Drivers of 1/10 touring cars need a servo to steer the front wheels. It has to sit low, because a tall, heavy one raises the car's centre of gravity, and it has to hold the wheels where the driver puts them against kerbs and tyre grip. The product is a low-profile digital radio-control servo. It turns a steering arm to the angle that the receiver's pulse asks for.

It is held between two posts, which are screwed to its ends before they go onto the chassis. The posts leave the lowest 6 mm free for the lead, which leaves at the arm's end. The track is dusty and sometimes wet.

We make small electromechanical drives. We have machining, gear cutting, heat treatment, moulding in plastics and metal, sheet and wire work, printing and assembly benches, and the usual suppliers of motors, electronics and standard parts.

| Need | Target or limit |
|---|---|
| Stall torque at 6 V | 0.86 N m |
| Torque held for long | 0.29 N m |
| Free speed at 6 V | 545°/s |
| Travel each way | at least 85° |
| Free play at the arm | at most 1° |
| Link force at stall | 86 N on a 10 mm arm |
| Supply and signal | 4.8 to 6 V; pulse 1 to 2 ms, neutral 1.52 ms |
| Gap between posts; width | 41.5 mm; 21 mm |
| Housing height | at most 28 mm, of which 18 mm below the mounting face |
| Height over the arm's screw | at most 36 mm |
| Mass | at most 50 g |
| Mounting | four 4.5 mm grommet holes on 49 × 10 mm, open at the ends |
| Arm axis | on the long centre line, 10.7 mm from the middle of the hole pattern |
| Arm fit | standard 25-tooth spline, 5.9 mm, M3 screw |
| Lead | at least 180 mm, three-way plug, 2.54 mm pitch |
| Surroundings | dust and splashes, no immersion |
| Volume | 20,000 a year |

## Design

**Torque and speed leave a narrow window**

I start with the motor, because it is the bulkiest piece in the housing. A coreless motor of 16 × 12 mm gives 9.0 mN m at 2.3 A. Lead and transistors leave it 2.2 A at stall, so 9.0 × 2.2/2.3 = 8.6 mN m. With 68% of the torque reaching the arm, 0.86 N m needs a ratio of at least 0.86/(0.0086 × 0.68) = 147. Speed sets the other end. I expect 13,900 rpm with a greased train, and 545°/s is 90.8 rpm, so the ratio may not pass 153. I choose 152.8.

The motor stands upright, with its shaft up. Laid on its side it would need 16 mm of height instead of 12, which takes my 25.4 mm housing to 29.4 mm, over the limit, and it would need a right-angle mesh as well.

Three meshes would save a gear. If the first gives 43:9, the other two must give 5.65 each. On an 11-tooth pinion of module 0.4 that is a last wheel of 62 teeth and 12.4 mm radius, in a space 10.5 mm to each side. So I use four spur meshes: 43:9, 32:10 and 31:11 in module 0.3, and 39:11 in module 0.4.

**Folding the train over the motor**

Five axes in a row would be too long. The first and third gears share one long pin, the centre pin, 10.0 mm from the output. The second gear runs on a rear pin 6.3 mm further on. The centre pin stands 2.25 mm off the centre line, which leaves 6.9 mm to the side wall's inner face. The first wheel's tips reach 6.63 mm.

That wheel reaches past the rear pin's centre, 6.3 mm away, so the rear pin can't stand in the deck below. I carry it on a bridge over the first wheel and the motor pinion. A bridge moulded in one with the deck would block the first wheel from going down onto its pin, so the bridge is a separate piece on two pegs and two screws.

The output wheel runs between the first and third wheels. In plan its tips come within 0.04 mm of the first pinion's, and the gears float by 0.2 mm. I turn the pinion's top 0.3 mm back to 3.5 mm diameter, which opens that gap to 0.21 mm.

**What the teeth and the shaft carry**

At stall the last mesh carries 0.86/0.0078 = 110 N. With the losses shared equally, the earlier ones carry 57, 22 and 5.6 N. With a form factor of 0.3 and the gears' float at its worst, the last root sees 110/(2.35 × 0.4 × 0.3) = 390 MPa and the third mesh 57/(1.6 × 0.3 × 0.3) = 396 MPa. Those gears are hardened steel. The first wheel sees 5.6/(0.75 × 0.3 × 0.3) = 83 MPa, against a fatigue strength of about 140 MPa for C360, so brass will do there and on the motor.

A hob can't cut a small pinion close against a larger wheel. Each compound gear is therefore a wheel with its pinion pressed in, and the pinion's own teeth, ground down, key it in a broached bore.

The link pulls 86 N at a height of 27.7 mm. The bearings' centres are at 17.15 and 23.0 mm, so the upper one takes 86 × 10.55/5.85 = 155 N, plus 39 N from the gear at worst: 194 N. A plain bush there, at a friction of 0.17 on a 3 mm radius, would eat 0.099 N m, and I have only 0.03 N m to spare. I fit two sealed ball bearings of 6 × 10 × 3 mm. The upper one sits in the roof. The lower one sits inside the output gear's hub on a post of the deck, in height that the wheel needs anyway to pass over the first gear.

The output gear has a spline, a stop lug and a slot for the sensor, which would be many cuts from bar. I have it metal injection moulded in stainless steel 420, then tapped, hobbed, hardened and ground on its bearing seats.

**Angle, stops and electronics**

A 5 kΩ potentiometer sits under the deck. Its split blade passes up through the post and springs into the output gear's slot, so it adds no play. It measures over 220°. The lug under the hub meets the ends of a track in the deck at 100° each way, inside the sensor's range, and the controller stops at 95°.

The board is 0.8 mm thick and cut out round the motor. It carries the controller and a transistor bridge that can short the motor to slow it. Two wires go to the motor and three to the potentiometer, in loops long enough to solder the board outside the case. The lead leaves through a soft relief, which the closed case squeezes onto the wires.

**Housing**

At 20,000 a year the housing is moulded, with drafted walls about 1 mm thick. Nylon takes up water and grows, which would shift the gear centres, so I use PBT with 30% glass. There are three sections: the cover under the board, the middle with the gear deck, and the top with lugs and roof. Four 2 × 20 mm screws pass through from below and cut 6.2 mm of thread in the top. Knurled brass bushes spread the pin loads: 105 N on a collar of 4.4 × 1.25 mm is 19 MPa on the plastic.

**Putting it together**

The centre pin in its bush goes into the deck, then the potentiometer and the motor go in from below. From above follow the first gear, the bridge, the second gear, the output gear at neutral and the third gear, each gear greased as it goes in. The top slides on over both pins and the shaft. Bearings are pushed home by their outer rings and slide on by their inner rings, so no assembly force passes the balls. Board, relief, cover and screws follow. For service, the four screws open the case from below.

**Check against the brief**

- Stall torque: 8.6 × 152.8 × 0.68 = 0.89 N m; to be tested, since it rests on the friction.
- Torque held for long: to be tested for heat.
- Speed: 13,900 × 6/152.8 = 546°/s, with no reserve; to be tested.
- Travel: the stops and the sensor leave room for 95°. How far a pulse of 1 to 2 ms turns the arm is set in the controller; to be tested.
- Free play: the teeth give 0.28° and I estimate 0.4° from the pins; to be tested.
- Link force: to be tested. The upper bearing's 194 N stands against a static rating of about 220 N. Fresh grease may let the stall reach 1.0 N m, which would make it about 225 N, over that rating: the upper bearing must give way to a stronger one. I estimate 1,700 MPa on the last mesh's flanks, close to what the output gear bears at 52 HRC; their life must be worked out, and the mesh widened if it is short.
- Posts and width: met, 40.7 of 41.5 mm and 20.5 of 21 mm. The relief's thick collar ends 4.7 mm above the bottom, within the free 6 mm.
- Heights: met, 25.4 of 28 mm, with 16.2 of 18 mm below the mounting face, and 32.7 of 36 mm over the arm's screw.
- Mass: met, 45 of 50 g by adding up the pieces.
- Mounting, arm axis and arm fit: met, with 4.5 mm holes on 49 × 10 mm, open at the ends, the axis at 10.7 mm, and 25 teeth on 5.9 mm with M3.
- Supply and signal: the board is laid out for them; to be tested. The ratings hold at 6 V only.
- Lead: to be tested. It is 200 mm long with the given plug, but the sleeve as drawn is too small to hold all of its spare length in folds, so it must be drawn larger.
- Dust and splashes: to be tested. The bearing has lip seals and the seams overlap, but there is no gasket; if water gets in, the seams need one.
- Volume: moulding suits 20,000 a year; machining time and scrap have yet to be worked out.

Two more points stay open. There is no slip clutch, so a hard crash or a forced arm can break teeth or a stop; I must ask the buyer whether the arm will have an overload spring, or else add a clutch. And the pinion bores close a little in hardening and when the wheel is pressed on. They are too small for us to finish afterwards, so each gear is tried on a plug gauge and tight ones are scrapped; a trial batch must show how much wider to ream.

design.py (build123d, millimetres) builds the pieces and their assembly, and ends with product, the parts list, where each made piece names the folder of its shop programs. Its other words: bodies: what moves as one, the first standing still; joins: how the copies of a body hold; joints: a tree, each at 0 in the pose drawn; stops: copies that meet at the end of a range; couples: gears, screws, belts and cables; cables: drawn only; order: each copy with the way it comes from, and how far; show: about six seconds of the product at work; yearly: how many are made in a year; spec: the ratings, loads, sizes and flows of such a product; drives: what moves each axis. Part 1 of 2:

FILE: design.py
"""Low-profile digital RC servo: coreless motor, four metal spur meshes, 25-tooth output spline."""
from functools import cache
from math import acos, atan2, cos, degrees, pi, radians, sin, sqrt, tan
from typing import NamedTuple

from build123d import *


UP = (Align.CENTER, Align.CENTER, Align.MIN)
DOWN = (Align.CENTER, Align.CENTER, Align.MAX)


def polar(origin, radius, angle):
    return origin[0] + radius * cos(radians(angle)), origin[1] + radius * sin(radians(angle))


def bearing_of(a, b):
    return degrees(atan2(b[1] - a[1], b[0] - a[0]))


class Gear(NamedTuple):
    module: float
    teeth: int
    shift: float
    thinning: float  # its half of the mesh's backlash
    pressure_angle: float = 20

    @property
    def pitch_r(self):
        return self.module * self.teeth / 2

    @property
    def tip_r(self):
        return self.pitch_r + self.module * (1 + self.shift)

    @property
    def root_r(self):
        return self.pitch_r - self.module * (1.25 - self.shift)


# Case
LENGTH, WIDTH, HEIGHT = 40.5, 20.5, 25.4
CORNER_R = 1.5
DRAFT, TOP_DRAFT = 1.0, 1.5
LOW_SEAM, HIGH_SEAM = 4.2, 11.2
SEAM_BREAK, ROOT_R = 0.12, 0.3
INSIDE_R = 0.35
WALL = 1.0
ROOF_Z = 24.7
ROOF_LINE = [(-LENGTH / 2, 23.5), (-7.8, ROOF_Z), (9.8, ROOF_Z), (LENGTH / 2, 23.1)]
ROOF_BLEND_R, ROOF_EDGE_R = 15.0, 1.0
ROOF_WALL = 1.1
BOSS_TOP_R, BOSS_STEP, BOSS_CONE_R, BOSS_FOOT_R, BOSS_FOOT_Z = 5.3, 0.25, 5.5, 8.3, 23.1
BUMP_D = 3.8
PAD_X, PAD_L, PAD_W = -11.6, 12.2, 16.8
PAD_CORE = (7.2, 14.0)
LABEL_X, LABEL_L, LABEL_W, LABEL_R, LABEL_T = -11.8, 10.2, 15.0, 0.3, 0.2
LUG_SPAN, LUG_W, LUG_Z, LUG_T, LUG_R = 54.8, 18.2, 16.2, 2.5, 1.0
MOUNT_X, MOUNT_Y, MOUNT_D = 49.0, 10.0, 4.5  # standard servo bay: four grommet holes on 49 x 10
MOUNT_GAP, MOUNT_SEAT_D, MOUNT_SEAT_DEPTH = 3.6, 6.4, 0.25
GUSSET_W, GUSSET_TIP, GUSSET_H, GUSSET_TIP_H, GUSSET_EDGE_R = 1.4, 24.6, 1.2, 0.45, 0.35
COVER_Z, COVER_EDGE_R = 0.15, 1.25  # the screw heads stand a little proud
FLOOR, COVER_WALL = 1.1, 0.9
DIMPLE_X, DIMPLE_D, DIMPLE_DEPTH, GATE_D = 6.0, 4.4, 0.15, 1.8
LIP_T, LIP_H, LIP_PLAY = 0.8, 0.8, 0.05
CEILING_Z, DECK_Z, DECK_TOP = 12.3, 13.2, 14.3  # the deck's underside, the floor of the motor's pocket in it, and its top
LEAD_IN = 0.3

# Case screws: thread-forming, 2 x 20
SCREW_X, SCREW_Y = 17.7, 7.8
SCREWS = [(i * SCREW_X, j * SCREW_Y) for i in (1, -1) for j in (1, -1)]
SCREW_D, SCREW_L, SCREW_HEAD_D, SCREW_HEAD_H = 2.0, 20.0, 3.8, 1.4
SCREW_RECESS_D = 4.7
SCREW_CLEAR_D, SCREW_PILOT_D = 2.3, 1.7
SCREW_POST_R, CORNER_POST_R = 2.05, 3.05

# Gear train, 152.8 : 1
SHIFT, FAST_THINNING, SLOW_THINNING = 0.4, 0.02, 0.01
MOTOR_PINION, WHEEL_1 = Gear(0.3, 9, SHIFT, FAST_THINNING), Gear(0.3, 43, -SHIFT, FAST_THINNING)
PINION_1, WHEEL_2 = Gear(0.3, 10, SHIFT, FAST_THINNING), Gear(0.3, 32, -SHIFT, FAST_THINNING)
PINION_2, WHEEL_3 = Gear(0.3, 11, SHIFT, SLOW_THINNING), Gear(0.3, 31, -SHIFT, SLOW_THINNING)
PINION_3, WHEEL_4 = Gear(0.4, 11, SHIFT, SLOW_THINNING), Gear(0.4, 39, -SHIFT, SLOW_THINNING)

# Axes
OUTPUT = (10.7, 0.0)
CENTRE = polar(OUTPUT, PINION_3.pitch_r + WHEEL_4.pitch_r, 167)
REAR = polar(CENTRE, PINION_2.pitch_r + WHEEL_3.pitch_r, 175)
MOTOR = (CENTRE[0] - sqrt((MOTOR_PINION.pitch_r + WHEEL_1.pitch_r) ** 2 - CENTRE[1] ** 2), 0.0)
TRAVEL, STOP_TRAVEL = 95, 100  # each way from neutral: the controller's limit, and the hard stops beyond it

# Compound gears: underside, face width and length of the pinion
END_PLAY = 0.2  # the output, and the gears of each pin, float by this
GEAR_1_Z, WHEEL_1_B, PINION_1_L = 14.5, 0.8, 3.3
PINION_1_STEP_D, PINION_1_STEP_L = 3.5, 0.3  # its tips are turned back at the top, where it floats up beside the output wheel
GEAR_2_Z, WHEEL_2_B, PINION_2_L = 16.55, 1.0, 5.15
HAT_D, HAT_H, HAT_BORE, HAT_DEPTH = 5.8, 2.35, 3.5, 0.85
GEAR_3_Z, WHEEL_3_B, PINION_3_L = 17.85, 1.7, 4.7
SPIGOT_1_D, SPIGOT_2_D, SPIGOT_3_D = 3.2, 3.5, 4.6  # the pinions' teeth are ground down to these and pressed into the wheels
SPIGOT_3_L = WHEEL_3_B + 0.1  # stands proud, so that only the pinion bears on the bush
SPIGOT_CHAMFER, MOUTH_ANGLE = 0.15, 120  # lead-ins of the spigots and of the wheels' toothed bores
PRESS = 0.016  # interference of the spigots

# Gear pins and their knurled bushes
CENTRE_BORE, REAR_BORE, BORE_CHAMFER = 1.6, 1.2, 0.1  # reamed; the shop has no hone for so small a bore
PIN_PLAY, PIN_CHAMFER = 0.02, 0.2  # quench and wheel close a pinion's bore a little; each gear is tried on a plug gauge once its wheel is on
CENTRE_PIN_D, REAR_PIN_D = CENTRE_BORE - PIN_PLAY, REAR_BORE - PIN_PLAY
BUSH_PLAY, CENTRE_PIN_PRESS = 0.01, 0.02  # the pins slide into the roof's bushes; the centre pin is pressed into the deck's
PIN_BUSH_BORE, REAR_BUSH_BORE, DECK_BUSH_BORE = CENTRE_PIN_D + BUSH_PLAY, REAR_PIN_D + BUSH_PLAY, CENTRE_PIN_D - CENTRE_PIN_PRESS
BUSH_D, BUSH_L, BUSH_CHAMFER, BUSH_PRESS = 2.6, 1.8, 0.15, 0.03
BUSH_COLLAR_D, BUSH_COLLAR_L = 4.4, 1.25  # the centre pin's upper bush takes the most load
DECK_BUSH_D, DECK_BUSH_L = 5.0, 1.25
BUSH_Z = GEAR_3_Z + PINION_3_L + END_PLAY / 2
BUSH_BOSS_Z, BUSH_BOSS_WALL, PIN_POCKET_Z = BUSH_Z + 0.1, 0.9, BUSH_Z + BUSH_L + 0.2
CENTRE_PIN_L = 11.3
REAR_PIN_Z, REAR_PIN_L, REAR_PIN_PRESS, RIB_PRESS = 16.0, 8.5, 0.012, 0.09

# Output gear and its bearings (MR106-2RS)
BEARING_BORE, BEARING_D, BEARING_B = 6.0, 10.0, 3.0
# Each bearing is pushed home by its outer ring, and its inner ring slides on, so that no force of assembly passes the balls
HUB_SEAT_D, ROOF_SEAT_D = BEARING_D - 0.008, BEARING_D - 0.02
JOURNAL_D, POST_D = BEARING_BORE - 0.005, BEARING_BORE - 0.01
INNER_RING_D, OUTER_RING_BORE = 7.0, 8.8
LOW_BEARING_Z, TOP_BEARING_Z = 15.65, 21.5
SHOULDER_Z = TOP_BEARING_Z - END_PLAY
RING_RELIEF, SEAT_WALL, WINDOW_ANGLE = 0.15, 1.1, 48  # the third wheel passes the seat's wall in a window that ends under the balls
HUB_D, WHEEL_4_Z, WHEEL_4_B = 14.0, GEAR_3_Z, 2.45  # the wheel stays under the third wheel at both ends of their float
SPLINE_TEETH, SPLINE_D, SPLINE_ROOT_D, SPLINE_LAND = 25, 5.9, 5.2, 0.08  # standard 25T servo spline, V serration
SPLINE_Z, SPLINE_TOP, SPLINE_CHAMFER, SPLINE_LEAD = 25.8, 29.6, 0.5, 0.7
SHAFT_HOLE_D = 6.3
HORN_THREAD, HORN_THREAD_DEPTH, HORN_DRILL_D, HORN_DRILL_DEPTH = 3.0, 6.6, 2.5, 7.4  # M3
HORN_SCREW_Z, HORN_SCREW_L = 31.0, 6.0
SLOT_L, SLOT_W, SLOT_R, SLOT_DEPTH = 3.9, 1.8, 0.3, 2.0  # takes the potentiometer's blade
# The stop is a lug under the hub, which runs in a track of the deck
STOP_INNER_R, STOP_ANGLE, STOP_Z = 5.35, 16, 13.45
TRACK_INNER_R, TRACK_OUTER_R, TRACK_Z, TRACK_END = 5.1, 7.25, 13.2, STOP_TRAVEL + STOP_ANGLE / 2
STOP_POST_R, STOP_POST_ANGLE, STOP_POST_Z = 7.8, 28, 15.4

# Coreless motor
MOTOR_D, MOTOR_L, MOTOR_PLAY = 16.0, 12.0, 0.2
MOTOR_NOSE_D, MOTOR_NOSE_L, MOTOR_SHAFT_D, MOTOR_SHAFT_FLAT, MOTOR_SHAFT_PRESS = 5.0, 0.8, 1.5, 0.6, 0.01
MOTOR_PCD, MOTOR_SCREW_ANGLE, MOTOR_SCREW_D, MOTOR_SCREW_L, MOTOR_FLANGE_T = 10.0, 115, 1.6, 3.0, 2.4
MOTOR_SCREWS = [polar(MOTOR, MOTOR_PCD / 2, MOTOR_SCREW_ANGLE + a) for a in (0, 180)]
MOTOR_KEY_D, MOTOR_KEY_L, MOTOR_KEY_ANGLE = 1.5, 0.8, 195  # a peg under the deck enters a hole in the motor's face, one way round only
MOTOR_TAG_Z, MOTOR_TAG_R, MOTOR_TAG_ANGLES = 4.4, 9.0, (-47, -30)
MOTOR_PINION_Z, MOTOR_PINION_L = 14.15, 1.25

# Bridge over the first wheel, on two pegs and two screws of its own
BRIDGE_HEEL, BRIDGE_W, BRIDGE_FOOT_T, BRIDGE_UNDER, BRIDGE_TOP = -18.0, 11.0, 0.9, 15.6, 16.35
BRIDGE_BOSS_D, BRIDGE_BOSS_TOP = 3.1, GEAR_2_Z + HAT_DEPTH - END_PLAY / 2
WHEEL_1_ROOM_R, PINION_ROOM_R = WHEEL_1.tip_r + 0.25, 2.2
PEG_D, PEGS = 1.5, [polar(MOTOR, 4.8, a) for a in (165, 225)]
BRIDGE_SCREWS = [(-16.4, y) for y in (3.2, -3.2)]
SMALL_SCREW_D, SMALL_SCREW_L, SMALL_PILOT_D = 1.6, 4.0, 1.35  # thread-forming, for bridge and potentiometer

# Potentiometer
POT_W, POT_H, POT_BUSH_D, POT_BUSH_L = 10.0, 5.0, 4.0, 2.0
POT_SHAFT_D, POT_BLADE_T, POT_SLIT_W, POT_SLIT_L = 3.0, 1.86, 0.6, 6.2  # the blade is split down to the bush; its two leaves spring in the slot, without play
POT_EAR_Y, POT_EAR_T = 6.7, 0.8
POT_Z = CEILING_Z - POT_H
POT_TAG_PITCH, POT_TAG_Y, POT_TAG_X = 1.5, 3.1, -5.6

# Board
BOARD_Z, BOARD_T, BOARD_PLAY = 1.6, 0.8, 0.15  # the foam presses it onto its ledges
BOARD_X0, BOARD_X1, BOARD_W = -0.6, 17.8, 18.1
BOARD_CLAMPS = [(x, j * 8.8) for x in (1.5, 12.5) for j in (1, -1)]
LEAD_PADS = [(15.9, y) for y in (-1.7, 0.0, 1.7)]  # ground, supply, signal
MOTOR_PADS, MOTOR_HOLE_D = [(3.8, -6.0), (13.3, -6.3)], 0.9  # plated holes, soldered from the open side
POT_PADS, POT_HOLE_D = [(4.2, POT_TAG_Y + k * POT_TAG_PITCH) for k in (-1, 0, 1)], 0.7
FOAM_Y, FOAM_L, FOAM_W, FOAM_R, FOAM_T = 2.0, 6.0, 4.0, 1.0, 5.0  # drawn at its free thickness; the board's parts squeeze it by about a third
FILM_T, FILM_H, FILM_ANGLES = 0.1, 6.0, (-22, 50)

# Lead
LEAD_Z, WIRE_D = 2.8, 1.4
RELIEF_W, RELIEF_H, RELIEF_TIP = 5.6, 2.8, 26.6
RELIEF_COLLAR_W, RELIEF_COLLAR_H, RELIEF_COLLAR_END = 6.6, 3.8, 21.7
RELIEF_BARB_W, RELIEF_BARB_L = 7.6, 0.9
RELIEF_SQUEEZE = 0.12  # of the neck's wall of 0.8, so that the closed case clamps the lead
SLEEVE_AT, SLEEVE_ANGLE, SLEEVE_L, SLEEVE_W, SLEEVE_H, SLEEVE_WALL = (33.4, -9.8), -30, 30.0, 6.4, 5.6, 0.5
PLUG_GAP, PLUG_L, PLUG_W, PLUG_H, PLUG_PITCH = 9.0, 14.0, 7.9, 2.7, 2.54  # servo plug, J type


def lean(height):
    """What the draft takes off a wall over this height."""
    return height * tan(radians(DRAFT))


def plan(inset, z, post_r=0.0):
    """The outline of the case, set in by inset, at height z; with post_r, less the four screw corners."""
    with BuildSketch(Plane.XY.offset(z)) as outline:
        if post_r:
            Rectangle(LENGTH - 2 * inset, WIDTH - 2 * inset)
            with GridLocations(2 * (SCREW_X + 5), 2 * (SCREW_Y + 5), 2, 2):
                RectangleRounded(10 + 2 * post_r, 10 + 2 * post_r, post_r, mode=Mode.SUBTRACT)
        else:
            RectangleRounded(LENGTH - 2 * inset, WIDTH - 2 * inset, max(CORNER_R - inset, 0.4))
    return outline.sketch


def side_view(drop):
    """The case from the side, with its roof lowered by drop."""
    (x0, z0), *_, (x1, z1) = ROOF_LINE
    with BuildSketch(Plane.XZ) as view:
        Polygon((x0 - 1, 0), (x1 + 1, 0), (x1 + 1, z1 - drop), *[(x, z - drop) for x, z in ROOF_LINE[::-1]], (x0 - 1, z0 - drop), align=None)
        fillet(view.vertices().group_by(Axis.Y)[-1], ROOF_BLEND_R)
    return view.sketch


def sector(centre, radius, start, end, z, inner_r=0.0):
    with BuildSketch(Plane.XY.offset(z)) as wedge:
        with BuildLine():
            arc = CenterArc(centre, radius, start, end - start)
            Polyline(arc @ 1, centre, arc @ 0)
        make_face()
        if inner_r:
            with Locations(centre):
                Circle(inner_r, mode=Mode.SUBTRACT)
    return wedge.sketch


def section(points):
    """Half section (radius, z) of a round piece."""
    with BuildSketch(Plane.XZ) as half:
        Polygon(*points, align=None)
    return half.sketch


def tooth_half_angle(gear, r, thinning=0.0):
    alpha = radians(gear.pressure_angle)
    beta = acos(min(gear.pitch_r * cos(alpha) / r, 1))
    thickness = gear.module * (pi / 2 + 2 * gear.shift * tan(alpha)) - gear.thinning - thinning
    return degrees(thickness / (2 * gear.pitch_r) + (tan(alpha) - alpha) - (tan(beta) - beta))


def teeth(gear, z=0.0, tip_r=None, under=0.0):
    """Involute teeth, the first on +X. tip_r: turned down to this; under: smaller all round by this."""
    root, tip = gear.root_r - under, (tip_r or gear.tip_r) - under
    foot = max(root, gear.pitch_r * cos(radians(gear.pressure_angle)))
    flank = [(r, tooth_half_angle(gear, r, 2 * under)) for r in (foot, (foot + tip) / 2, tip)]
    pitch, centre = 360 / gear.teeth, (0, 0)
    with BuildSketch(Plane.XY.offset(z)) as outline:
        with BuildLine() as tooth:
            for side in (-1, 1):
                ThreePointArc(*[polar(centre, r, side * a) for r, a in flank])
                if foot > root:
                    Line(polar(centre, root, side * flank[0][1]), polar(centre, foot, side * flank[0][1]))
            CenterArc(centre, tip, -flank[2][1], 2 * flank[2][1])
            CenterArc(centre, root, flank[0][1], pitch - 2 * flank[0][1])
            one = tooth.edges()
            add([edge.rotate(Axis.Z, k * pitch) for k in range(1, gear.teeth) for edge in one])
        make_face()
    return outline.sketch


def at_height(edges, z):
    return edges.filter_by(lambda e: abs(e.bounding_box().min.Z - z) < 1e-3 and abs(e.bounding_box().max.Z - z) < 1e-3)


def roof_rim(part):
    roof = part.faces().filter_by(lambda f: f.normal_at().Z > 0.9)
    return [e for f in roof for e in f.edges() if sum(e in g.edges() for g in roof) == 1]


def top_skin():
    """The top case as a solid block: roof, label pad, pin bumps and shaft boss."""
    with BuildPart() as skin:
        extrude(plan(0, HIGH_SEAM), ROOF_Z + 0.1 - HIGH_SEAM, taper=TOP_DRAFT)
        extrude(side_view(0), WIDTH, both=True, mode=Mode.INTERSECT)
        fillet(roof_rim(skin), ROOF_EDGE_R)
        chamfer(at_height(skin.edges(), HIGH_SEAM), SEAM_BREAK)
        with BuildPart() as raised:
            with BuildSketch(Plane.XY.offset(HEIGHT)) as pad:
                with Locations((PAD_X, 0)):
                    RectangleRounded(PAD_L, PAD_W, 0.8)
                with Locations(REAR, CENTRE):
                    Circle(BUMP_D / 2)
                fillet(pad.vertices().filter_by(lambda v: abs(v.X - PAD_X - PAD_L / 2) < 1e-3 and abs(v.Y - REAR[1]) < BUMP_D), 0.6)
            extrude(amount=-2.2, taper=-3 * DRAFT)
            fillet(at_height(raised.edges(), HEIGHT), ROOT_R)
        fillet(skin.edges(Select.NEW), ROOT_R)
        with Locations((*OUTPUT, BOSS_FOOT_Z)):
            Cone(BOSS_FOOT_R, BOSS_CONE_R, HEIGHT - BOSS_STEP - BOSS_FOOT_Z, align=UP)
            Cylinder(BOSS_TOP_R, HEIGHT - BOSS_FOOT_Z, align=UP)
        fillet(at_height(skin.edges(), HEIGHT).filter_by(lambda e: e.length > 30), BOSS_STEP / 2)
    return skin.part


def top_room():
    """The room inside the top case, round the bearing seat and the bush bosses.."""
    ceiling, seat_top, mouth = ROOF_Z - ROOF_WALL, TOP_BEARING_Z + BEARING_B, TOP_BEARING_Z - LEAD_IN
    window = bearing_of(OUTPUT, CENTRE)
    with BuildPart() as room:
        extrude(plan(WALL, HIGH_SEAM, SCREW_POST_R), ceiling - HIGH_SEAM + 0.1, taper=DRAFT)
        extrude(side_view(ROOF_WALL), WIDTH, both=True, mode=Mode.INTERSECT)
        fillet(roof_rim(room), INSIDE_R)
        with BuildSketch(Plane.XY.offset(ceiling + 0.3)):  # cores out the label pad
            with Locations((PAD_X, 0)):
                RectangleRounded(*PAD_CORE, 0.8)
        extrude(amount=-2)
        with Locations((*OUTPUT, mouth)):
            Cylinder(BEARING_D / 2 + SEAT_WALL, 3, align=UP, mode=Mode.SUBTRACT)
        extrude(sector(OUTPUT, BEARING_D, window - WINDOW_ANGLE / 2, window + WINDOW_ANGLE / 2, BUSH_BOSS_Z), -2)
        with BuildSketch(Plane.XY.offset(BUSH_BOSS_Z)):  # the bosses, tied to each other and to the seat
            for at, d, toward in ((CENTRE, BUSH_COLLAR_D, OUTPUT), (REAR, BUSH_D, CENTRE)):
                with Locations(at):
                    Circle(d / 2 + BUSH_BOSS_WALL)
                    Rectangle(4.5, 2, rotation=bearing_of(at, toward), align=(Align.MIN, Align.CENTER))
        extrude(amount=2, mode=Mode.SUBTRACT)
        for at, d, length in ((CENTRE, BUSH_COLLAR_D, BUSH_COLLAR_L), (CENTRE, BUSH_D, BUSH_L), (REAR, BUSH_D, BUSH_L)):
            with Locations((*at, BUSH_Z)):
                Cylinder((d - BUSH_PRESS) / 2, length, align=UP)
                Cone(d / 2 + 0.2, (d - BUSH_PRESS) / 2, 0.2, align=UP)
        with Locations((*CENTRE, PIN_POCKET_Z), (*REAR, PIN_POCKET_Z)):
            Cylinder(CENTRE_BORE / 2 + 0.15, 1, align=DOWN)
        with Locations((*OUTPUT, seat_top)):
            Cylinder(ROOF_SEAT_D / 2, 4, align=DOWN)
            Cylinder(OUTER_RING_BORE / 2 - 0.2, RING_RELIEF, align=UP)
        with Locations((*OUTPUT, mouth)):
            Cone(ROOF_SEAT_D / 2 + LEAD_IN, ROOF_SEAT_D / 2, LEAD_IN, align=UP)
    return room.part


@cache
def make_top_case():
    lug_top = LUG_Z + LUG_T
    with BuildPart() as case:
        add(top_skin())
        with BuildSketch(Plane.XY.offset(LUG_Z)):
            RectangleRounded(LUG_SPAN, LUG_W, LUG_R)
            with GridLocations(MOUNT_X, MOUNT_Y, 2, 2):
                Circle(MOUNT_D / 2, mode=Mode.SUBTRACT)
            with GridLocations(LUG_SPAN, MOUNT_Y, 2, 2):
                Rectangle(LUG_SPAN - MOUNT_X, MOUNT_GAP, mode=Mode.SUBTRACT)
        extrude(amount=LUG_T)
        with BuildSketch(Plane.XZ):  # the walls under the lugs draw downward
            foot, head = LENGTH / 2 + 0.03, LENGTH / 2 + 0.03 + lean(LUG_Z - HIGH_SEAM)
            Polygon((-foot, HIGH_SEAM + 0.3), (foot, HIGH_SEAM + 0.3), (head, LUG_Z), (-head, LUG_Z), align=None)
        extrude(amount=LUG_W / 2, both=True)
        with BuildSketch(Plane.XZ):  # the lugs blend into the end walls
            wall = LENGTH / 2 - (lug_top - HIGH_SEAM) * tan(radians(TOP_DRAFT))
            with Locations((wall + ROOT_R, lug_top + ROOT_R)):
                Rectangle(2 * ROOT_R, 2 * ROOT_R, align=Align.MAX)
                Circle(ROOT_R, mode=Mode.SUBTRACT)
            mirror(about=Plane.YZ)
        extrude(amount=WIDTH / 2 - CORNER_R, both=True)
        with BuildPart() as gusset:
            with BuildSketch(Plane.XZ):
                Polygon((wall - 0.4, lug_top - 0.5), (GUSSET_TIP, lug_top - 0.5), (GUSSET_TIP, lug_top + GUSSET_TIP_H), (wall - 0.4, lug_top + GUSSET_H), align=None)
            extrude(amount=GUSSET_W / 2, both=True)
            fillet(gusset.edges().filter_by(lambda e: e.center().X > wall and e.center().Z > lug_top - 0.4), GUSSET_EDGE_R)
            mirror(about=Plane.YZ)
        with Locations((0, 0, lug_top)), GridLocations(MOUNT_X, MOUNT_Y, 2, 2):
            Cylinder(MOUNT_SEAT_D / 2, MOUNT_SEAT_DEPTH, align=DOWN, mode=Mode.SUBTRACT)
        with BuildSketch(Plane.XY.offset(HEIGHT)):
            with Locations((LABEL_X, 0)):
                RectangleRounded(LABEL_L + 0.2, LABEL_W + 0.2, LABEL_R)
        extrude(amount=-LABEL_T, mode=Mode.SUBTRACT)
        add(top_room(), mode=Mode.SUBTRACT)
        with Locations((*OUTPUT, HEIGHT)):
            Hole(SHAFT_HOLE_D / 2, 2)
        with Locations([(x, y, HIGH_SEAM) for x, y in SCREWS]):  # clear for 4, then the pilot hole
            Cone(SCREW_CLEAR_D / 2, SCREW_CLEAR_D / 2 - lean(4), 4, align=UP, mode=Mode.SUBTRACT)
            Cylinder(SCREW_PILOT_D / 2, SCREW_HEAD_H + SCREW_L + 0.6 - HIGH_SEAM, align=UP, mode=Mode.SUBTRACT)
    return case.part


BAND_INSET = lean(HIGH_SEAM - LOW_SEAM)
LIP_INSET = BAND_INSET + COVER_WALL + LIP_PLAY
ROOM_INSET = LIP_INSET + LIP_T
LIP_Z = LOW_SEAM - LIP_H


@cache
def make_middle_case():
    with BuildPart() as case:
        extrude(plan(0, HIGH_SEAM), LOW_SEAM - HIGH_SEAM, taper=DRAFT)
        chamfer(at_height(case.edges(), HIGH_SEAM) + at_height(case.edges(), LOW_SEAM), SEAM_BREAK)
        # The gear deck rises inside the top case
        extrude(plan(WALL + LIP_PLAY, HIGH_SEAM, SCREW_POST_R + 2 * LIP_PLAY), DECK_TOP - HIGH_SEAM, taper=DRAFT)
        chamfer(at_height(case.edges(), DECK_TOP), 0.3)
        extrude(plan(LIP_INSET, LOW_SEAM, CORNER_POST_R + 0.2), -LIP_H)
        with BuildPart(mode=Mode.SUBTRACT) as room:
            extrude(plan(ROOM_INSET, LIP_Z, CORNER_POST_R), CEILING_Z - LIP_Z, taper=DRAFT)
            fillet(at_height(room.edges(), CEILING_Z), INSIDE_R)
        with Locations((LENGTH / 2, 0, LOW_SEAM)):  # the lip stops short of the strain relief
            Box(6, RELIEF_BARB_W + 0.4, LIP_H, align=DOWN, mode=Mode.SUBTRACT)
        with Locations([(x, y, LIP_Z) for x, y in BOARD_CLAMPS]):
            Box(2, 0.7, LIP_Z - BOARD_Z - BOARD_T - BOARD_PLAY, align=DOWN)
        # Motor pocket, with the peg that clocks the motor
        with Locations((*MOTOR, DECK_Z)):
            Cylinder((MOTOR_D + MOTOR_PLAY) / 2, 2, align=DOWN, mode=Mode.SUBTRACT)
            Cone(MOTOR_NOSE_D / 2 + LEAD_IN, MOTOR_NOSE_D / 2, LEAD_IN, align=UP, mode=Mode.SUBTRACT)
        with Locations((*MOTOR, DECK_TOP)):
            Hole(MOTOR_NOSE_D / 2 + 0.025, 2)
        with Locations([(x, y, DECK_TOP) for x, y in MOTOR_SCREWS]):
            Hole(MOTOR_SCREW_D / 2 + 0.1, 2)
        with BuildPart() as key:
            with Locations((*polar(MOTOR, MOTOR_PCD / 2, MOTOR_KEY_ANGLE), DECK_Z)):
                Cylinder(MOTOR_KEY_D / 2 - 0.05, MOTOR_KEY_L, align=DOWN)
            chamfer(key.edges().sort_by(Axis.Z)[0], LEAD_IN)
        # Pegs and screw bosses for the bridge
        with BuildPart() as pegs:
            with Locations([(x, y, DECK_TOP) for x, y in PEGS]):
                Cylinder(PEG_D / 2, BRIDGE_FOOT_T + LEAD_IN, align=UP)
            chamfer(pegs.edges().group_by(Axis.Z)[-1], LEAD_IN)
        with BuildSketch(Plane.XY.offset(CEILING_Z)):
            with Locations([(x - 0.5, y) for x, y in BRIDGE_SCREWS]):
                RectangleRounded(4.3, 3.4, 0.8)
        extrude(amount=-2.4)
        with Locations([(x, y, DECK_TOP) for x, y in BRIDGE_SCREWS]):
            CounterSinkHole(SMALL_PILOT_D / 2, SMALL_SCREW_D / 2 + 0.1, SMALL_SCREW_L - BRIDGE_FOOT_T + 0.6, 90)
        # The centre pin's lower bush stands on a ledge beside the motor's pocket
        with Locations((*CENTRE, DECK_TOP)):
            Cylinder((DECK_BUSH_D - BUSH_PRESS) / 2, DECK_TOP - DECK_Z, align=DOWN, mode=Mode.SUBTRACT)
            Cone((DECK_BUSH_D - BUSH_PRESS) / 2, DECK_BUSH_D / 2 + 0.1, 0.12, align=DOWN, mode=Mode.SUBTRACT)
        # Post for the lower bearing, and the stop's track between its two ends
        with BuildPart() as boss:
            with Locations((*OUTPUT, DECK_TOP)):
                Cone(INNER_RING_D / 2 + 0.7, INNER_RING_D / 2, LOW_BEARING_Z - DECK_TOP, align=UP)
                Cylinder(POST_D / 2, LOW_BEARING_Z + BEARING_B - 0.1 - DECK_TOP, align=UP)
            chamfer(boss.edges().sort_by(Axis.Z)[-1], LEAD_IN)
            for start in (TRACK_END, -TRACK_END - STOP_POST_ANGLE):
                extrude(sector(OUTPUT, STOP_POST_R, start, start + STOP_POST_ANGLE, DECK_TOP, POST_D / 2), STOP_POST_Z - DECK_TOP)
            with Locations((*CENTRE, DECK_TOP)):
                Cylinder(WHEEL_1_ROOM_R, 2, align=UP, mode=Mode.SUBTRACT)
        extrude(sector(OUTPUT, TRACK_OUTER_R, -TRACK_END, TRACK_END, TRACK_Z, TRACK_INNER_R), DECK_TOP - TRACK_Z, mode=Mode.SUBTRACT)
        with Locations((*OUTPUT, CEILING_Z)):
            Cylinder(POT_BUSH_D / 2 + 0.025, POT_BUSH_L + 0.2, align=UP, mode=Mode.SUBTRACT)
            Cone(POT_BUSH_D / 2 + LEAD_IN, POT_BUSH_D / 2, LEAD_IN, align=UP, mode=Mode.SUBTRACT)
            Cone(POT_SHAFT_D / 2 + 0.28, POT_SHAFT_D / 2 + 0.15, 7, align=UP, mode=Mode.SUBTRACT)
        # The potentiometer sits between two screw bosses
        with BuildSketch(Plane.XY.offset(POT_Z + POT_EAR_T)):
            with Locations(OUTPUT), GridLocations(0, POT_W + 0.3 + 3.9, 1, 2):
                RectangleRounded(3.4, 3.9, 0.5)
        extrude(amount=POT_H - POT_EAR_T, taper=-DRAFT)
        with Locations((*OUTPUT, POT_Z)), GridLocations(0, 2 * POT_EAR_Y, 1, 2):
            Cylinder(SMALL_PILOT_D / 2, SMALL_SCREW_L + 0.8, align=UP, mode=Mode.SUBTRACT)
        with Locations([(x, y, LOW_SEAM) for x, y in SCREWS]):
            Cone(SCREW_CLEAR_D / 2 + BAND_INSET / 2, SCREW_CLEAR_D / 2 - BAND_INSET / 2, HIGH_SEAM - LOW_SEAM, align=UP, mode=Mode.SUBTRACT)
    return case.part


@cache
def make_bottom_cover():
    with BuildPart() as cover:
        extrude(plan(BAND_INSET, LOW_SEAM), COVER_Z - LOW_SEAM, taper=DRAFT)
        fillet(at_height(cover.edges(), COVER_Z), COVER_EDGE_R)
        with BuildPart(mode=Mode.SUBTRACT) as room:
            extrude(plan(BAND_INSET + COVER_WALL, LOW_SEAM, CORNER_POST_R), FLOOR - LOW_SEAM, taper=DRAFT)
            fillet(at_height(room.edges(), FLOOR), INSIDE_R)
            extrude(plan(BAND_INSET + COVER_WALL, LOW_SEAM, SCREW_POST_R), SCREW_HEAD_H + 1 - LOW_SEAM, taper=DRAFT)
            with Locations([(x, y, FLOOR) for x, y in BOARD_CLAMPS]):
                Box(2, 1.6, BOARD_Z - FLOOR, align=UP, mode=Mode.SUBTRACT)
            with Locations((BOARD_X0 - 0.55, 0, FLOOR)), GridLocations(0, BOARD_W - 1, 1, 2):
                Box(0.9, 2.4, BOARD_Z + BOARD_T - FLOOR, align=UP, mode=Mode.SUBTRACT)
            with Locations((*MOTOR, FLOOR)):
                Cylinder(MOTOR_D / 2 + 0.2, 0.15, align=DOWN)
        with BuildSketch():  # head recesses, open to the corners
            with GridLocations(2 * SCREW_X + 3, 2 * SCREW_Y + 3, 2, 2):
                RectangleRounded(SCREW_RECESS_D + 3, SCREW_RECESS_D + 3, SCREW_RECESS_D / 2)
        extrude(amount=SCREW_HEAD_H, mode=Mode.SUBTRACT)
        with Locations([(x, y, LOW_SEAM) for x, y in SCREWS]):
            Hole(SCREW_CLEAR_D / 2)
        with Locations((LENGTH / 2, 0, LEAD_Z)):
            Box(4, RELIEF_W, RELIEF_H, mode=Mode.SUBTRACT)
        with Locations((DIMPLE_X, 0, COVER_Z)):  # the gate's stub lies sunk in this dimple
            Cylinder(DIMPLE_D / 2, DIMPLE_DEPTH, align=UP, mode=Mode.SUBTRACT)
            Cylinder(GATE_D / 2, DIMPLE_DEPTH, align=UP)
    return cover.part


@cache
def make_bridge():
    """Carries the rear pin over the first wheel and the motor pinion.."""
    with BuildPart() as bridge:
        with BuildSketch(Plane.XY.offset(DECK_TOP)):
            with Locations((BRIDGE_HEEL, 0)):
                RectangleRounded(MOTOR[0] + 3 - BRIDGE_HEEL, BRIDGE_W, 1.5, align=(Align.MIN, Align.CENTER))
        extrude(amount=BRIDGE_FOOT_T)
        with BuildSketch(Plane.XY.offset(DECK_TOP)):
            with Locations(MOTOR):
                Circle(PINION_ROOM_R + 1)
            with Locations(REAR):
                Circle(BRIDGE_BOSS_D / 2 + 0.3)
        extrude(amount=BRIDGE_TOP - DECK_TOP)
        with Locations((*REAR, BRIDGE_TOP)):
            Cylinder(BRIDGE_BOSS_D / 2, BRIDGE_BOSS_TOP - BRIDGE_TOP, align=UP)
        chamfer(bridge.edges().sort_by(Axis.Z)[-1], 0.2)
        with BuildSketch(Plane.XY.offset(DECK_TOP)):
            with Locations(CENTRE):
                Circle(WHEEL_1_ROOM_R)
            with Locations(MOTOR):
                Circle(PINION_ROOM_R)
        extrude(amount=BRIDGE_UNDER - DECK_TOP, mode=Mode.SUBTRACT)
        with BuildSketch(Plane.XY.offset(DECK_TOP)):  # notches round the motor's screws
            for (x, y), way in zip(MOTOR_SCREWS, (1, -1)):
                with Locations((x, y + 2 * way)):
                    SlotCenterToCenter(4, 3.6, rotation=90)
            with Locations((MOTOR_SCREWS[0][0], MOTOR_SCREWS[0][1])):
                Rectangle(6, 3, align=Align.MIN)
        extrude(amount=3, mode=Mode.SUBTRACT)
        with BuildSketch(Plane.XY.offset(REAR_PIN_Z)):  # three crush ribs grip the pin
            with Locations(REAR):
                Circle((REAR_PIN_D - REAR_PIN_PRESS) / 2)
                RegularPolygon((REAR_PIN_D - RIB_PRESS) / 2, 3, major_radius=False, mode=Mode.INTERSECT)
        extrude(amount=3, mode=Mode.SUBTRACT)
        with Locations((*REAR, BRIDGE_BOSS_TOP)):
            Cone(REAR_PIN_D / 2 - 0.1, REAR_PIN_D / 2 + 0.1, 0.2, align=DOWN, mode=Mode.SUBTRACT)
        with Locations([(x, y, BRIDGE_TOP) for x, y in BRIDGE_SCREWS]):
            Hole(SMALL_SCREW_D / 2 + 0.1)
        with Locations([(x, y, BRIDGE_TOP) for x, y in PEGS]):
            Hole(PEG_D / 2 + 0.025)
    return bridge.part


RELIEF_BARB_END = LENGTH / 2 - BAND_INSET - COVER_WALL - 0.05


@cache
def make_strain_relief():
    collar, heel = LENGTH / 2 - BAND_INSET, RELIEF_BARB_END - RELIEF_BARB_L
    with BuildPart() as relief:
        with BuildSketch(Plane.YZ.offset(collar)):
            RectangleRounded(RELIEF_W, RELIEF_H, 0.7)
        extrude(amount=RELIEF_TIP - collar)
        with BuildSketch(Plane.YZ.offset(collar)):
            RectangleRounded(RELIEF_COLLAR_W, RELIEF_COLLAR_H, 0.6)
        extrude(amount=RELIEF_COLLAR_END - collar)
        with BuildSketch(Plane.YZ.offset(heel)):  # neck and barb
            Rectangle(RELIEF_W + 2 * RELIEF_SQUEEZE, RELIEF_H + 2 * RELIEF_SQUEEZE)
        extrude(amount=collar - heel)
        with BuildSketch(Plane.YZ.offset(heel)):
            Rectangle(RELIEF_BARB_W, RELIEF_H + 2 * RELIEF_SQUEEZE)
        extrude(amount=RELIEF_BARB_L)
        with BuildSketch(Plane.YZ.offset(heel)):
            SlotOverall(3 * WIRE_D, WIRE_D)
        extrude(amount=RELIEF_TIP - heel, mode=Mode.SUBTRACT)
    return relief.part


@cache
def make_label():
    with BuildPart() as label:
        with BuildSketch():
            RectangleRounded(LABEL_L, LABEL_W, LABEL_R)
        extrude(amount=LABEL_T)
    return label.part


RECESS_Z = LOW_BEARING_Z + BEARING_B + RING_RELIEF


def output_profile(stock):
    """Half section of the output gear, from the floor of the hub's recess round to the spline's end; stock: left on both bearing seats for grinding."""
    seat, floor, relief = HUB_SEAT_D / 2, LOW_BEARING_Z + BEARING_B, OUTER_RING_BORE / 2 - 0.2
    wheel_top, journal, journal_end = WHEEL_4_Z + WHEEL_4_B, JOURNAL_D / 2 + stock, TOP_BEARING_Z + BEARING_B + 0.2
    return [(0, RECESS_Z), (relief, RECESS_Z), (relief, floor), (seat - stock, floor), (seat - stock, LOW_BEARING_Z + LEAD_IN + stock), (seat + LEAD_IN, LOW_BEARING_Z),
            (HUB_D / 2, LOW_BEARING_Z), (HUB_D / 2, WHEEL_4_Z), (WHEEL_4.tip_r, WHEEL_4_Z), (WHEEL_4.tip_r, wheel_top), (INNER_RING_D / 2, wheel_top), (INNER_RING_D / 2, SHOULDER_Z),
            (journal, SHOULDER_Z), (journal, journal_end), (SPLINE_D / 2, journal_end + LEAD_IN), (SPLINE_D / 2, SPLINE_TOP - SPLINE_LEAD), (SPLINE_D / 2 - SPLINE_CHAMFER, SPLINE_TOP), (0, SPLINE_TOP)]


def spline_groove():
    """One V groove of the spline, on +X, carried on past the tips."""
    tip, root = SPLINE_D / 2, SPLINE_ROOT_D / 2
    foot = Vector(root, SPLINE_LAND / 2)
    crest = Vector(*polar((0, 0), tip, 180 / SPLINE_TEETH - degrees(SPLINE_LAND / 2 / tip)))
    beyond = foot + (crest - foot) * 1.05
    with BuildSketch() as groove:
        Polygon((foot.X, -foot.Y), (beyond.X, -beyond.Y), (tip + 0.2, 0), (beyond.X, beyond.Y), (foot.X, foot.Y), align=None)
    return groove.sketch


def output_blank(stock=0.0):
    """The output gear as it is moulded: with spline, stop lug and blade slot, but without wheel teeth and thread."""
    with BuildPart() as blank:
        revolve(section(output_profile(stock)), Axis.Z)
        with BuildSketch(Plane.XY.offset(SPLINE_Z)):
            with PolarLocations(0, SPLINE_TEETH, 180 / SPLINE_TEETH):
                add(spline_groove())
        extrude(amount=SPLINE_TOP - SPLINE_Z, mode=Mode.SUBTRACT)
        extrude(sector((0, 0), HUB_D / 2, -STOP_ANGLE / 2, STOP_ANGLE / 2, STOP_Z, STOP_INNER_R), LOW_BEARING_Z - STOP_Z)
        with BuildSketch(Plane.XY.offset(RECESS_Z)):
            RectangleRounded(SLOT_L, SLOT_W, SLOT_R)
        extrude(amount=SLOT_DEPTH, mode=Mode.SUBTRACT)
    return blank.part


def drill_point(d):
    return d / 2 / tan(radians(70))


@cache
def make_output_gear():
    with BuildPart() as gear:
        add(output_blank())
        with BuildPart(mode=Mode.SUBTRACT):  # the gaps of the wheel
            with Locations((0, 0, WHEEL_4_Z)):
                Cylinder(WHEEL_4.tip_r + 1, WHEEL_4_B, align=UP)
            extrude(teeth(WHEEL_4, WHEEL_4_Z, WHEEL_4.tip_r + 0.01), WHEEL_4_B, mode=Mode.SUBTRACT)
        with Locations((0, 0, SPLINE_TOP)):
            CounterSinkHole(HORN_THREAD / 2, HORN_THREAD / 2 + 0.2, HORN_THREAD_DEPTH, 90)
            Hole(HORN_DRILL_D / 2, HORN_DRILL_DEPTH)
    return gear.part


def pinion(gear, length, bore_d, spigot_d, spigot_l, end):
    """A steel pinion that runs on its pin."""
    r, way = spigot_d / 2, -1 if end else 1
    shoulder = end + way * spigot_l
    with BuildPart() as part:
        extrude(teeth(gear), length)
        revolve(section([(r - SPIGOT_CHAMFER, end), (gear.tip_r + 1, end), (gear.tip_r + 1, shoulder), (r, shoulder), (r, end + way * SPIGOT_CHAMFER)]), Axis.Z, mode=Mode.SUBTRACT)
        with Locations(Plane.XY.rotated((180, 0, 0))):
            CounterSinkHole(bore_d / 2, bore_d / 2 + BORE_CHAMFER, length, 90)
    return part.part


def wheel_bore(gear, spigot_d, z=0.0):
    return teeth(gear, z, spigot_d / 2, PRESS / 2)


def mouth_d(spigot_d):
    return spigot_d + 2 * SPIGOT_CHAMFER


@cache
def make_first_pinion():
    with BuildPart() as part:
        add(pinion(PINION_1, PINION_1_L, CENTRE_BORE, SPIGOT_1_D, WHEEL_1_B, 0))
        with BuildSketch(Plane.XY.offset(PINION_1_L)):
            Circle(PINION_1.tip_r + 1)
            Circle(PINION_1_STEP_D / 2, mode=Mode.SUBTRACT)
        extrude(amount=-PINION_1_STEP_L, mode=Mode.SUBTRACT)
    return part.part


@cache
def make_second_pinion():
    return pinion(PINION_2, PINION_2_L, REAR_BORE, SPIGOT_2_D, HAT_H - HAT_DEPTH, 0)


@cache
def make_third_pinion():
    return pinion(PINION_3, PINION_3_L, CENTRE_BORE, SPIGOT_3_D, SPIGOT_3_L, PINION_3_L)


@cache
def make_first_wheel():
    with BuildPart() as wheel:
        extrude(teeth(WHEEL_1), WHEEL_1_B)
        with Locations((0, 0, WHEEL_1_B)):
            CounterSinkHole(1, mouth_d(SPIGOT_1_D) / 2, WHEEL_1_B, MOUTH_ANGLE)
        extrude(wheel_bore(PINION_1, SPIGOT_1_D), WHEEL_1_B, mode=Mode.SUBTRACT)
    return wheel.part


@cache
def make_second_wheel():
    with BuildPart() as wheel:  # hat-shaped, so that the bridge's boss rises into it
        extrude(teeth(WHEEL_2), WHEEL_2_B)
        Cylinder(HAT_D / 2, HAT_H, align=UP)
        chamfer(wheel.edges().sort_by(Axis.Z)[-1], 0.2)
        Cylinder(HAT_BORE / 2, HAT_DEPTH, align=UP, mode=Mode.SUBTRACT)
        with Locations((0, 0, HAT_H)):
            CounterSinkHole(1, mouth_d(SPIGOT_2_D) / 2, HAT_H, MOUTH_ANGLE)
        extrude(wheel_bore(PINION_2, SPIGOT_2_D), HAT_H, mode=Mode.SUBTRACT)
    return wheel.part


@cache
def make_third_wheel():
    with BuildPart() as wheel:
        extrude(teeth(WHEEL_3), WHEEL_3_B)
        with Locations(Plane.XY.rotated((180, 0, 0))):
            CounterSinkHole(1, mouth_d(SPIGOT_3_D) / 2, WHEEL_3_B, MOUTH_ANGLE)
        extrude(wheel_bore(PINION_3, SPIGOT_3_D), WHEEL_3_B, mode=Mode.SUBTRACT)
    return wheel.part


def flatted_shaft(under=0.0, z=0.0):
    """The section of the motor's shaft end."""
    with BuildSketch(Plane.XY.offset(z)) as shaft:
        Circle(MOTOR_SHAFT_D / 2 - under)
        with Locations((MOTOR_SHAFT_FLAT - under, 0)):
            Rectangle(1, 2, align=(Align.MIN, Align.CENTER), mode=Mode.SUBTRACT)
    return shaft.sketch


@cache
def make_motor_pinion():
    with BuildPart() as part:
        extrude(teeth(MOTOR_PINION), MOTOR_PINION_L)
        with Locations(Plane.XY.rotated((180, 0, 0))):
            CounterSinkHole(0.5, MOTOR_SHAFT_D / 2 + BORE_CHAMFER, MOTOR_PINION_L, 90)
        extrude(flatted_shaft(MOTOR_SHAFT_PRESS / 2), MOTOR_PINION_L, mode=Mode.SUBTRACT)
    return part.part


def bush_profile(*steps):
    """The outside of a bush, from the end that goes in first; steps: (diameter, height), narrowest first."""
    points = []
    for (d, top), (_, foot) in zip(steps, [*steps[1:], (0, 0)]):
        points += [(d / 2 - BUSH_CHAMFER, top), (d / 2, top - BUSH_CHAMFER), (d / 2, foot)]
    return points


PIN_BUSH = bush_profile((BUSH_D, BUSH_L), (BUSH_COLLAR_D, BUSH_COLLAR_L))
REAR_BUSH = bush_profile((BUSH_D, BUSH_L))

DECK_BUSH = bush_profile((DECK_BUSH_D, DECK_BUSH_L))


def bush(profile, bore_d, lead_in):
    """Knurled outside and reamed."""
    length = profile[0][1]
    with BuildPart() as part:
        revolve(section([(0, length), *profile, (0, 0)]), Axis.Z)
        with Locations(Plane.XY.rotated((180, 0, 0))):
            CounterSinkHole(bore_d / 2, bore_d / 2 + lead_in, length, 90)
    return part.part


@cache
def make_pin_bush():
    return bush(PIN_BUSH, PIN_BUSH_BORE, LEAD_IN)


@cache
def make_rear_bush():
    return bush(REAR_BUSH, REAR_BUSH_BORE, LEAD_IN)


@cache
def make_deck_bush():
    return bush(DECK_BUSH, DECK_BUSH_BORE, BORE_CHAMFER)


def gear_pin(d, length):
    with BuildPart() as pin:
        Cylinder(d / 2, length, align=UP)
        chamfer(pin.edges().filter_by(GeomType.CIRCLE), PIN_CHAMFER)
    return pin.part


@cache
def make_centre_pin():
    return gear_pin(CENTRE_PIN_D, CENTRE_PIN_L)


@cache
def make_rear_pin():
    return gear_pin(REAR_PIN_D, REAR_PIN_L)


def board_outline():
    with BuildSketch() as outline:
        with Locations((BOARD_X0, 0)):
            Rectangle(BOARD_X1 - BOARD_X0, BOARD_W, align=(Align.MIN, Align.CENTER))
        with Locations(MOTOR):
            Circle(MOTOR_D / 2 + 0.6, mode=Mode.SUBTRACT)
        with GridLocations(2 * (SCREW_X + 5), 2 * (SCREW_Y + 5), 2, 2):
            RectangleRounded(10.5 + 2 * CORNER_POST_R, 10.5 + 2 * CORNER_POST_R, CORNER_POST_R + 0.25, mode=Mode.SUBTRACT)
    return outline.sketch


@cache
def make_board():
    with BuildPart() as board:
        extrude(board_outline(), BOARD_T)
        for places, d in ((MOTOR_PADS, MOTOR_HOLE_D), (POT_PADS, POT_HOLE_D)):
            with Locations(places):
                Hole(d / 2)
    return board.part


@cache
def make_foam_pad():
    with BuildPart() as pad:
        with BuildSketch():
            RectangleRounded(FOAM_L, FOAM_W, FOAM_R)
        extrude(amount=FOAM_T)
    return pad.part


# Bought parts


@cache
def make_motor_stator():
    """Steel can with its front flange, bearing tube, ring magnet and brush cap."""
    r, bore, rear = MOTOR_D / 2, MOTOR_SHAFT_D / 2 + 0.02, -MOTOR_L
    with BuildPart() as stator:
        revolve(section([(bore, MOTOR_NOSE_L), (MOTOR_NOSE_D / 2 - 0.2, MOTOR_NOSE_L), (MOTOR_NOSE_D / 2, MOTOR_NOSE_L - 0.2), (MOTOR_NOSE_D / 2, 0), (r - 0.4, 0), (r, -0.4), (r, rear + 0.3), (r - 0.3, rear), (0, rear),
                         (0, rear + 0.7), (2.6, rear + 0.7), (2.6, rear + 1.9), (r - 1, rear + 1.9), (r - 1, -MOTOR_FLANGE_T), (1.8, -MOTOR_FLANGE_T),
                         (1.8, -2.8), (6, -2.8), (6, -8.8), (bore, -8.8)]), Axis.Z)
        with PolarLocations(MOTOR_PCD / 2, 2, MOTOR_SCREW_ANGLE):
            Hole(MOTOR_SCREW_D / 2, MOTOR_FLANGE_T)
        with Locations(polar((0, 0), MOTOR_PCD / 2, MOTOR_KEY_ANGLE)):
            Hole(MOTOR_KEY_D / 2, MOTOR_KEY_L + 0.4)
        for angle in MOTOR_TAG_ANGLES:
            with Locations(Location((*polar((0, 0), (r + MOTOR_TAG_R) / 2 - 0.2, angle), MOTOR_TAG_Z - DECK_Z), (0, 0, angle))):
                Box(MOTOR_TAG_R - r + 0.4, 1, 0.25)
    return stator.part


@cache
def make_motor_rotor():
    """Shaft, commutator and the self-supporting cup winding.."""
    r = MOTOR_SHAFT_D / 2
    with BuildPart() as rotor:
        revolve(section([(0, -11.2), (1.4, -11.2), (1.4, -9.8), (6.8, -9.8), (6.8, -2.7), (6.2, -2.7), (6.2, -9), (r, -9), (r, MOTOR_PINION_Z - DECK_Z), (0, MOTOR_PINION_Z - DECK_Z)]), Axis.Z)
        extrude(flatted_shaft(z=MOTOR_PINION_Z - DECK_Z), MOTOR_PINION_L)
        chamfer(rotor.edges().group_by(Axis.Z)[-1], BORE_CHAMFER)
    return rotor.part


@cache
def make_pot_body():
    """5 k servo potentiometer."""
    with BuildPart() as body:
        with BuildSketch():
            RectangleRounded(POT_W, POT_W, 1)
        extrude(amount=POT_H)
        with BuildSketch():
            SlotCenterToCenter(2 * POT_EAR_Y, 3, rotation=90)
            with GridLocations(0, 2 * POT_EAR_Y, 1, 2):
                Circle(SMALL_SCREW_D / 2 + 0.1, mode=Mode.SUBTRACT)
        extrude(amount=POT_EAR_T)
        Cylinder(POT_BUSH_D / 2, POT_H + POT_BUSH_L, align=UP)
        with Locations((POT_TAG_X, POT_TAG_Y, 0.3)), GridLocations(0, POT_TAG_PITCH, 1, 3):
            Box(1.4, 0.8, 0.25)
        with Locations((0, 0, 1)):
            Cylinder(POT_SHAFT_D / 2 + 0.02, POT_H + POT_BUSH_L, align=UP, mode=Mode.SUBTRACT)
            Cylinder(4.2, 2.2, align=UP, mode=Mode.SUBTRACT)
    return body.part


@cache
def make_pot_shaft():
    """Wiper disc and shaft, with a split blade at its end.."""
    tip, half = RECESS_Z + SLOT_DEPTH - 0.2 - POT_Z, POT_BLADE_T / 2
    blade = tip - POT_SLIT_L
    with BuildPart() as shaft:
        with Locations((0, 0, 1.05)):
            Cylinder(4, 2.1, align=UP)
            Cylinder(POT_SHAFT_D / 2, tip - 1.05, align=UP)
        with BuildSketch(Plane.YZ):
            Polygon((half, blade), (POT_SHAFT_D, blade), (POT_SHAFT_D, tip), (half - 0.2, tip), (half, tip - 0.4), align=None)
            mirror(about=Plane.YZ)
        extrude(amount=POT_SHAFT_D, both=True, mode=Mode.SUBTRACT)
        with Locations((0, 0, tip)):
            Box(2 * POT_SHAFT_D, POT_SLIT_W, POT_SLIT_L, align=DOWN, mode=Mode.SUBTRACT)
    return shaft.part


BALL_D, BALL_PITCH_R, BALLS, SEAL_T = 1.2, 4.0, 10, 0.3


@cache
def make_bearing_inner_ring():
    with BuildPart() as ring:
        Cylinder(INNER_RING_D / 2 + 0.1, BEARING_B, align=UP)
        Hole(BEARING_BORE / 2)
        chamfer(ring.edges().filter_by(GeomType.CIRCLE), 0.1)
        with Locations((0, 0, BEARING_B / 2)), PolarLocations(BALL_PITCH_R, BALLS):
            Sphere(BALL_D / 2)
    return ring.part


@cache
def make_bearing_outer_ring():
    """With the lip seals on both sides."""
    with BuildPart() as ring:
        Cylinder(BEARING_D / 2, BEARING_B, align=UP)
        Hole(OUTER_RING_BORE / 2)
        chamfer(ring.edges().filter_by(GeomType.CIRCLE), 0.1)
        with Locations((0, 0, BEARING_B / 2)):
            Torus(BALL_PITCH_R, BALL_D / 2 + 0.02, mode=Mode.SUBTRACT)
        with BuildSketch(Plane.XY.offset(0.15), Plane.XY.offset(BEARING_B - 0.15 - SEAL_T)):
            Circle(OUTER_RING_BORE / 2 + 0.1)
            Circle(INNER_RING_D / 2 + 0.12, mode=Mode.SUBTRACT)
        extrude(amount=SEAL_T)
    return ring.part


@cache
def pan_screw(d, length, head_d, head_h):
    """Pan head with a cross recess; the head bears on z = 0."""
    with BuildPart() as screw:
        Cylinder(head_d / 2, head_h, align=UP)
        fillet(screw.edges().sort_by(Axis.Z)[-1], 0.6 * head_h)
        Cylinder(d / 2, length, align=DOWN)
        chamfer(screw.edges().sort_by(Axis.Z)[0], 0.15 * d)
        for plane in (Plane.XZ, Plane.YZ):
            with BuildSketch(plane):
                Polygon((-0.2 * d, 0.3 * head_h), (0.2 * d, 0.3 * head_h), (0.55 * d, head_h), (-0.55 * d, head_h), align=None)
            extrude(amount=0.12 * d, both=True, mode=Mode.SUBTRACT)
    return screw.part


def make_small_screw():
    return pan_screw(SMALL_SCREW_D, SMALL_SCREW_L, 3.0, 1.1)


@cache
def make_horn_screw():
    """ISO 7380 M3 button head."""
    with BuildPart() as screw:
        with BuildSketch(Plane.XZ):
            with BuildLine():
                Polyline((1.3, 1.65), (0, 1.65), (0, -HORN_SCREW_L), (1.15, -HORN_SCREW_L), (HORN_THREAD / 2, 0.35 - HORN_SCREW_L), (HORN_THREAD / 2, 0), (2.85, 0), (2.85, 0.3))
                RadiusArc((2.85, 0.3), (1.3, 1.65), -3.1)
            make_face()
        revolve(axis=Axis.Z)
        with BuildSketch(Plane.XY.offset(1.65)):
            RegularPolygon(1, 6, major_radius=False)
        extrude(amount=-1.1, mode=Mode.SUBTRACT)
    return screw.part


@cache
def make_insulating_film():
    with BuildPart() as film:
        extrude(sector((0, 0), MOTOR_D / 2 + FILM_T, *FILM_ANGLES, 0), FILM_H)
        Hole(MOTOR_D / 2)
    return film.part


@cache
def make_sleeve():
    """Heat-shrink sleeve over the lead, along +X."""
    with BuildPart() as sleeve:
        with BuildSketch(Plane.YZ):
            SlotOverall(SLEEVE_W, SLEEVE_H)
            SlotOverall(SLEEVE_W - 2 * SLEEVE_WALL, SLEEVE_H - 2 * SLEEVE_WALL, mode=Mode.SUBTRACT)
        extrude(amount=SLEEVE_L)
    return sleeve.part


@cache
def make_plug():
    """Three sockets for 0.64 square pins, keyed on the signal side."""
    with BuildPart() as plug:
        Box(PLUG_L, PLUG_W, PLUG_H, align=(Align.MIN, Align.CENTER, Align.CENTER))
        chamfer(plug.edges().filter_by(Axis.X).group_by(Axis.Z)[0], 0.4)
        with Locations((PLUG_L - 5, PLUG_W / 2 + 0.5, PLUG_H / 2 - 0.35)):
            Box(10, 1, 0.7)
        with GridLocations(0, PLUG_PITCH, 1, 3):
            Box(8, 1.7, 1.7, mode=Mode.SUBTRACT)
        with Locations((PLUG_L, 0, 0)), GridLocations(0, PLUG_PITCH, 1, 3):
            Box(12, 0.9, 0.9, mode=Mode.SUBTRACT)
        with Locations((6, 0, PLUG_H / 2)), GridLocations(0, PLUG_PITCH, 1, 3):
            Box(2.4, 1.6, 0.7, mode=Mode.SUBTRACT)
    return plug.part


def meshed(gear, at, turn, mate, mate_at):
    """How far mate is turned so that its teeth lie in the gaps of gear."""
    line = bearing_of(at, mate_at)
    return (line + 180 + ((line - turn) * gear.teeth - 180) / mate.teeth) % (360 / mate.teeth)


TURN_3 = meshed(WHEEL_4, OUTPUT, 0, PINION_3, CENTRE)
TURN_2 = meshed(WHEEL_3, CENTRE, TURN_3, PINION_2, REAR)
TURN_1 = meshed(WHEEL_2, REAR, TURN_2, PINION_1, CENTRE)
TURN_MOTOR = meshed(WHEEL_1, CENTRE, TURN_1, MOTOR_PINION, MOTOR)
PLUG_AT = polar(SLEEVE_AT, SLEEVE_L + PLUG_GAP, SLEEVE_ANGLE)


def place(at, z, turn=0.0):
    return Location((*at, z), (0, 0, turn))


def from_below(at, z):
    return Location((*at, z), (180, 0, 0))


if __name__ == "__main__":
    assembly = Compound(children=[
        Location() * make_middle_case(),  # Middle case-1
        Location() * make_top_case(),  # Top case-1
        Location() * make_bottom_cover(),  # Bottom cover-1
        Location() * make_bridge(),  # Bridge-1
        place((LABEL_X, 0), HEIGHT - LABEL_T) * make_label(),  # Label-1
        place((0, 0), LEAD_Z) * make_strain_relief(),  # Strain relief-1
        *[from_below(at, SCREW_HEAD_H) * pan_screw(SCREW_D, SCREW_L, SCREW_HEAD_D, SCREW_HEAD_H) for at in SCREWS],  # Case screw
        place(MOTOR, DECK_Z) * make_motor_stator(),  # Motor stator-1
        place(MOTOR, DECK_Z, TURN_MOTOR) * make_motor_rotor(),  # Motor rotor-1
        place(MOTOR, MOTOR_PINION_Z, TURN_MOTOR) * make_motor_pinion(),  # Motor pinion-1
        *[place(at, DECK_TOP) * pan_screw(MOTOR_SCREW_D, MOTOR_SCREW_L, 3.2, 1.3) for at in MOTOR_SCREWS],  # Motor screw
        *[place(at, DECK_TOP + BRIDGE_FOOT_T) * make_small_screw() for at in BRIDGE_SCREWS],  # Bridge screw
        place(CENTRE, DECK_Z) * make_centre_pin(),  # Centre pin-1
        place(REAR, REAR_PIN_Z) * make_rear_pin(),  # Rear pin-1
        place(CENTRE, BUSH_Z) * make_pin_bush(),  # Pin bush-1
        place(REAR, BUSH_Z) * make_rear_bush(),  # Rear bush-1
        from_below(CENTRE, DECK_Z + DECK_BUSH_L) * make_deck_bush(),  # Deck bush-1
        place(CENTRE, GEAR_1_Z, TURN_1) * make_first_wheel(),  # First wheel-1
        place(CENTRE, GEAR_1_Z, TURN_1) * make_first_pinion(),  # First pinion-1
        place(REAR, GEAR_2_Z, TURN_2) * make_second_wheel(),  # Second wheel-1
        place(REAR, GEAR_2_Z + HAT_DEPTH, TURN_2) * make_second_pinion(),  # Second pinion-1
        place(CENTRE, GEAR_3_Z + PINION_3_L - SPIGOT_3_L, TURN_3) * make_third_wheel(),  # Third wheel-1
        place(CENTRE, GEAR_3_Z, TURN_3) * make_third_pinion(),  # Third pinion-1
        place(OUTPUT, 0) * make_output_gear(),  # Output gear-1
        *[place(OUTPUT, z) * make_bearing_inner_ring() for z in (LOW_BEARING_Z, TOP_BEARING_Z)],  # Bearing inner ring
        *[place(OUTPUT, z) * make_bearing_outer_ring() for z in (LOW_BEARING_Z, TOP_BEARING_Z)],  # Bearing outer ring
        place(OUTPUT, HORN_SCREW_Z) * make_horn_screw(),  # Horn screw-1
        place(OUTPUT, POT_Z) * make_pot_body(),  # Potentiometer body-1
        place(OUTPUT, POT_Z) * make_pot_shaft(),  # Potentiometer shaft-1
        *[from_below((OUTPUT[0], y), POT_Z) * make_small_screw() for y in (POT_EAR_Y, -POT_EAR_Y)],  # Potentiometer screw
        place((0, 0), BOARD_Z) * make_board(),  # Control board-1
        place((OUTPUT[0], FOAM_Y), POT_Z - FOAM_T) * make_foam_pad(),  # Foam pad-1
        place(MOTOR, DECK_Z - MOTOR_L + 0.4) * make_insulating_film(),  # Insulating film-1
        place(SLEEVE_AT, SLEEVE_H / 2, SLEEVE_ANGLE) * make_sleeve(),  # Lead sleeve-1
        place(PLUG_AT, PLUG_H / 2, SLEEVE_ANGLE) * make_plug(),  # Plug-1
    ])


def on_lead(along, across, z):
    """A point of the lead, measured from the mouth of the sleeve."""
    return [*polar(polar(SLEEVE_AT, along, SLEEVE_ANGLE), across, SLEEVE_ANGLE + 90), z]
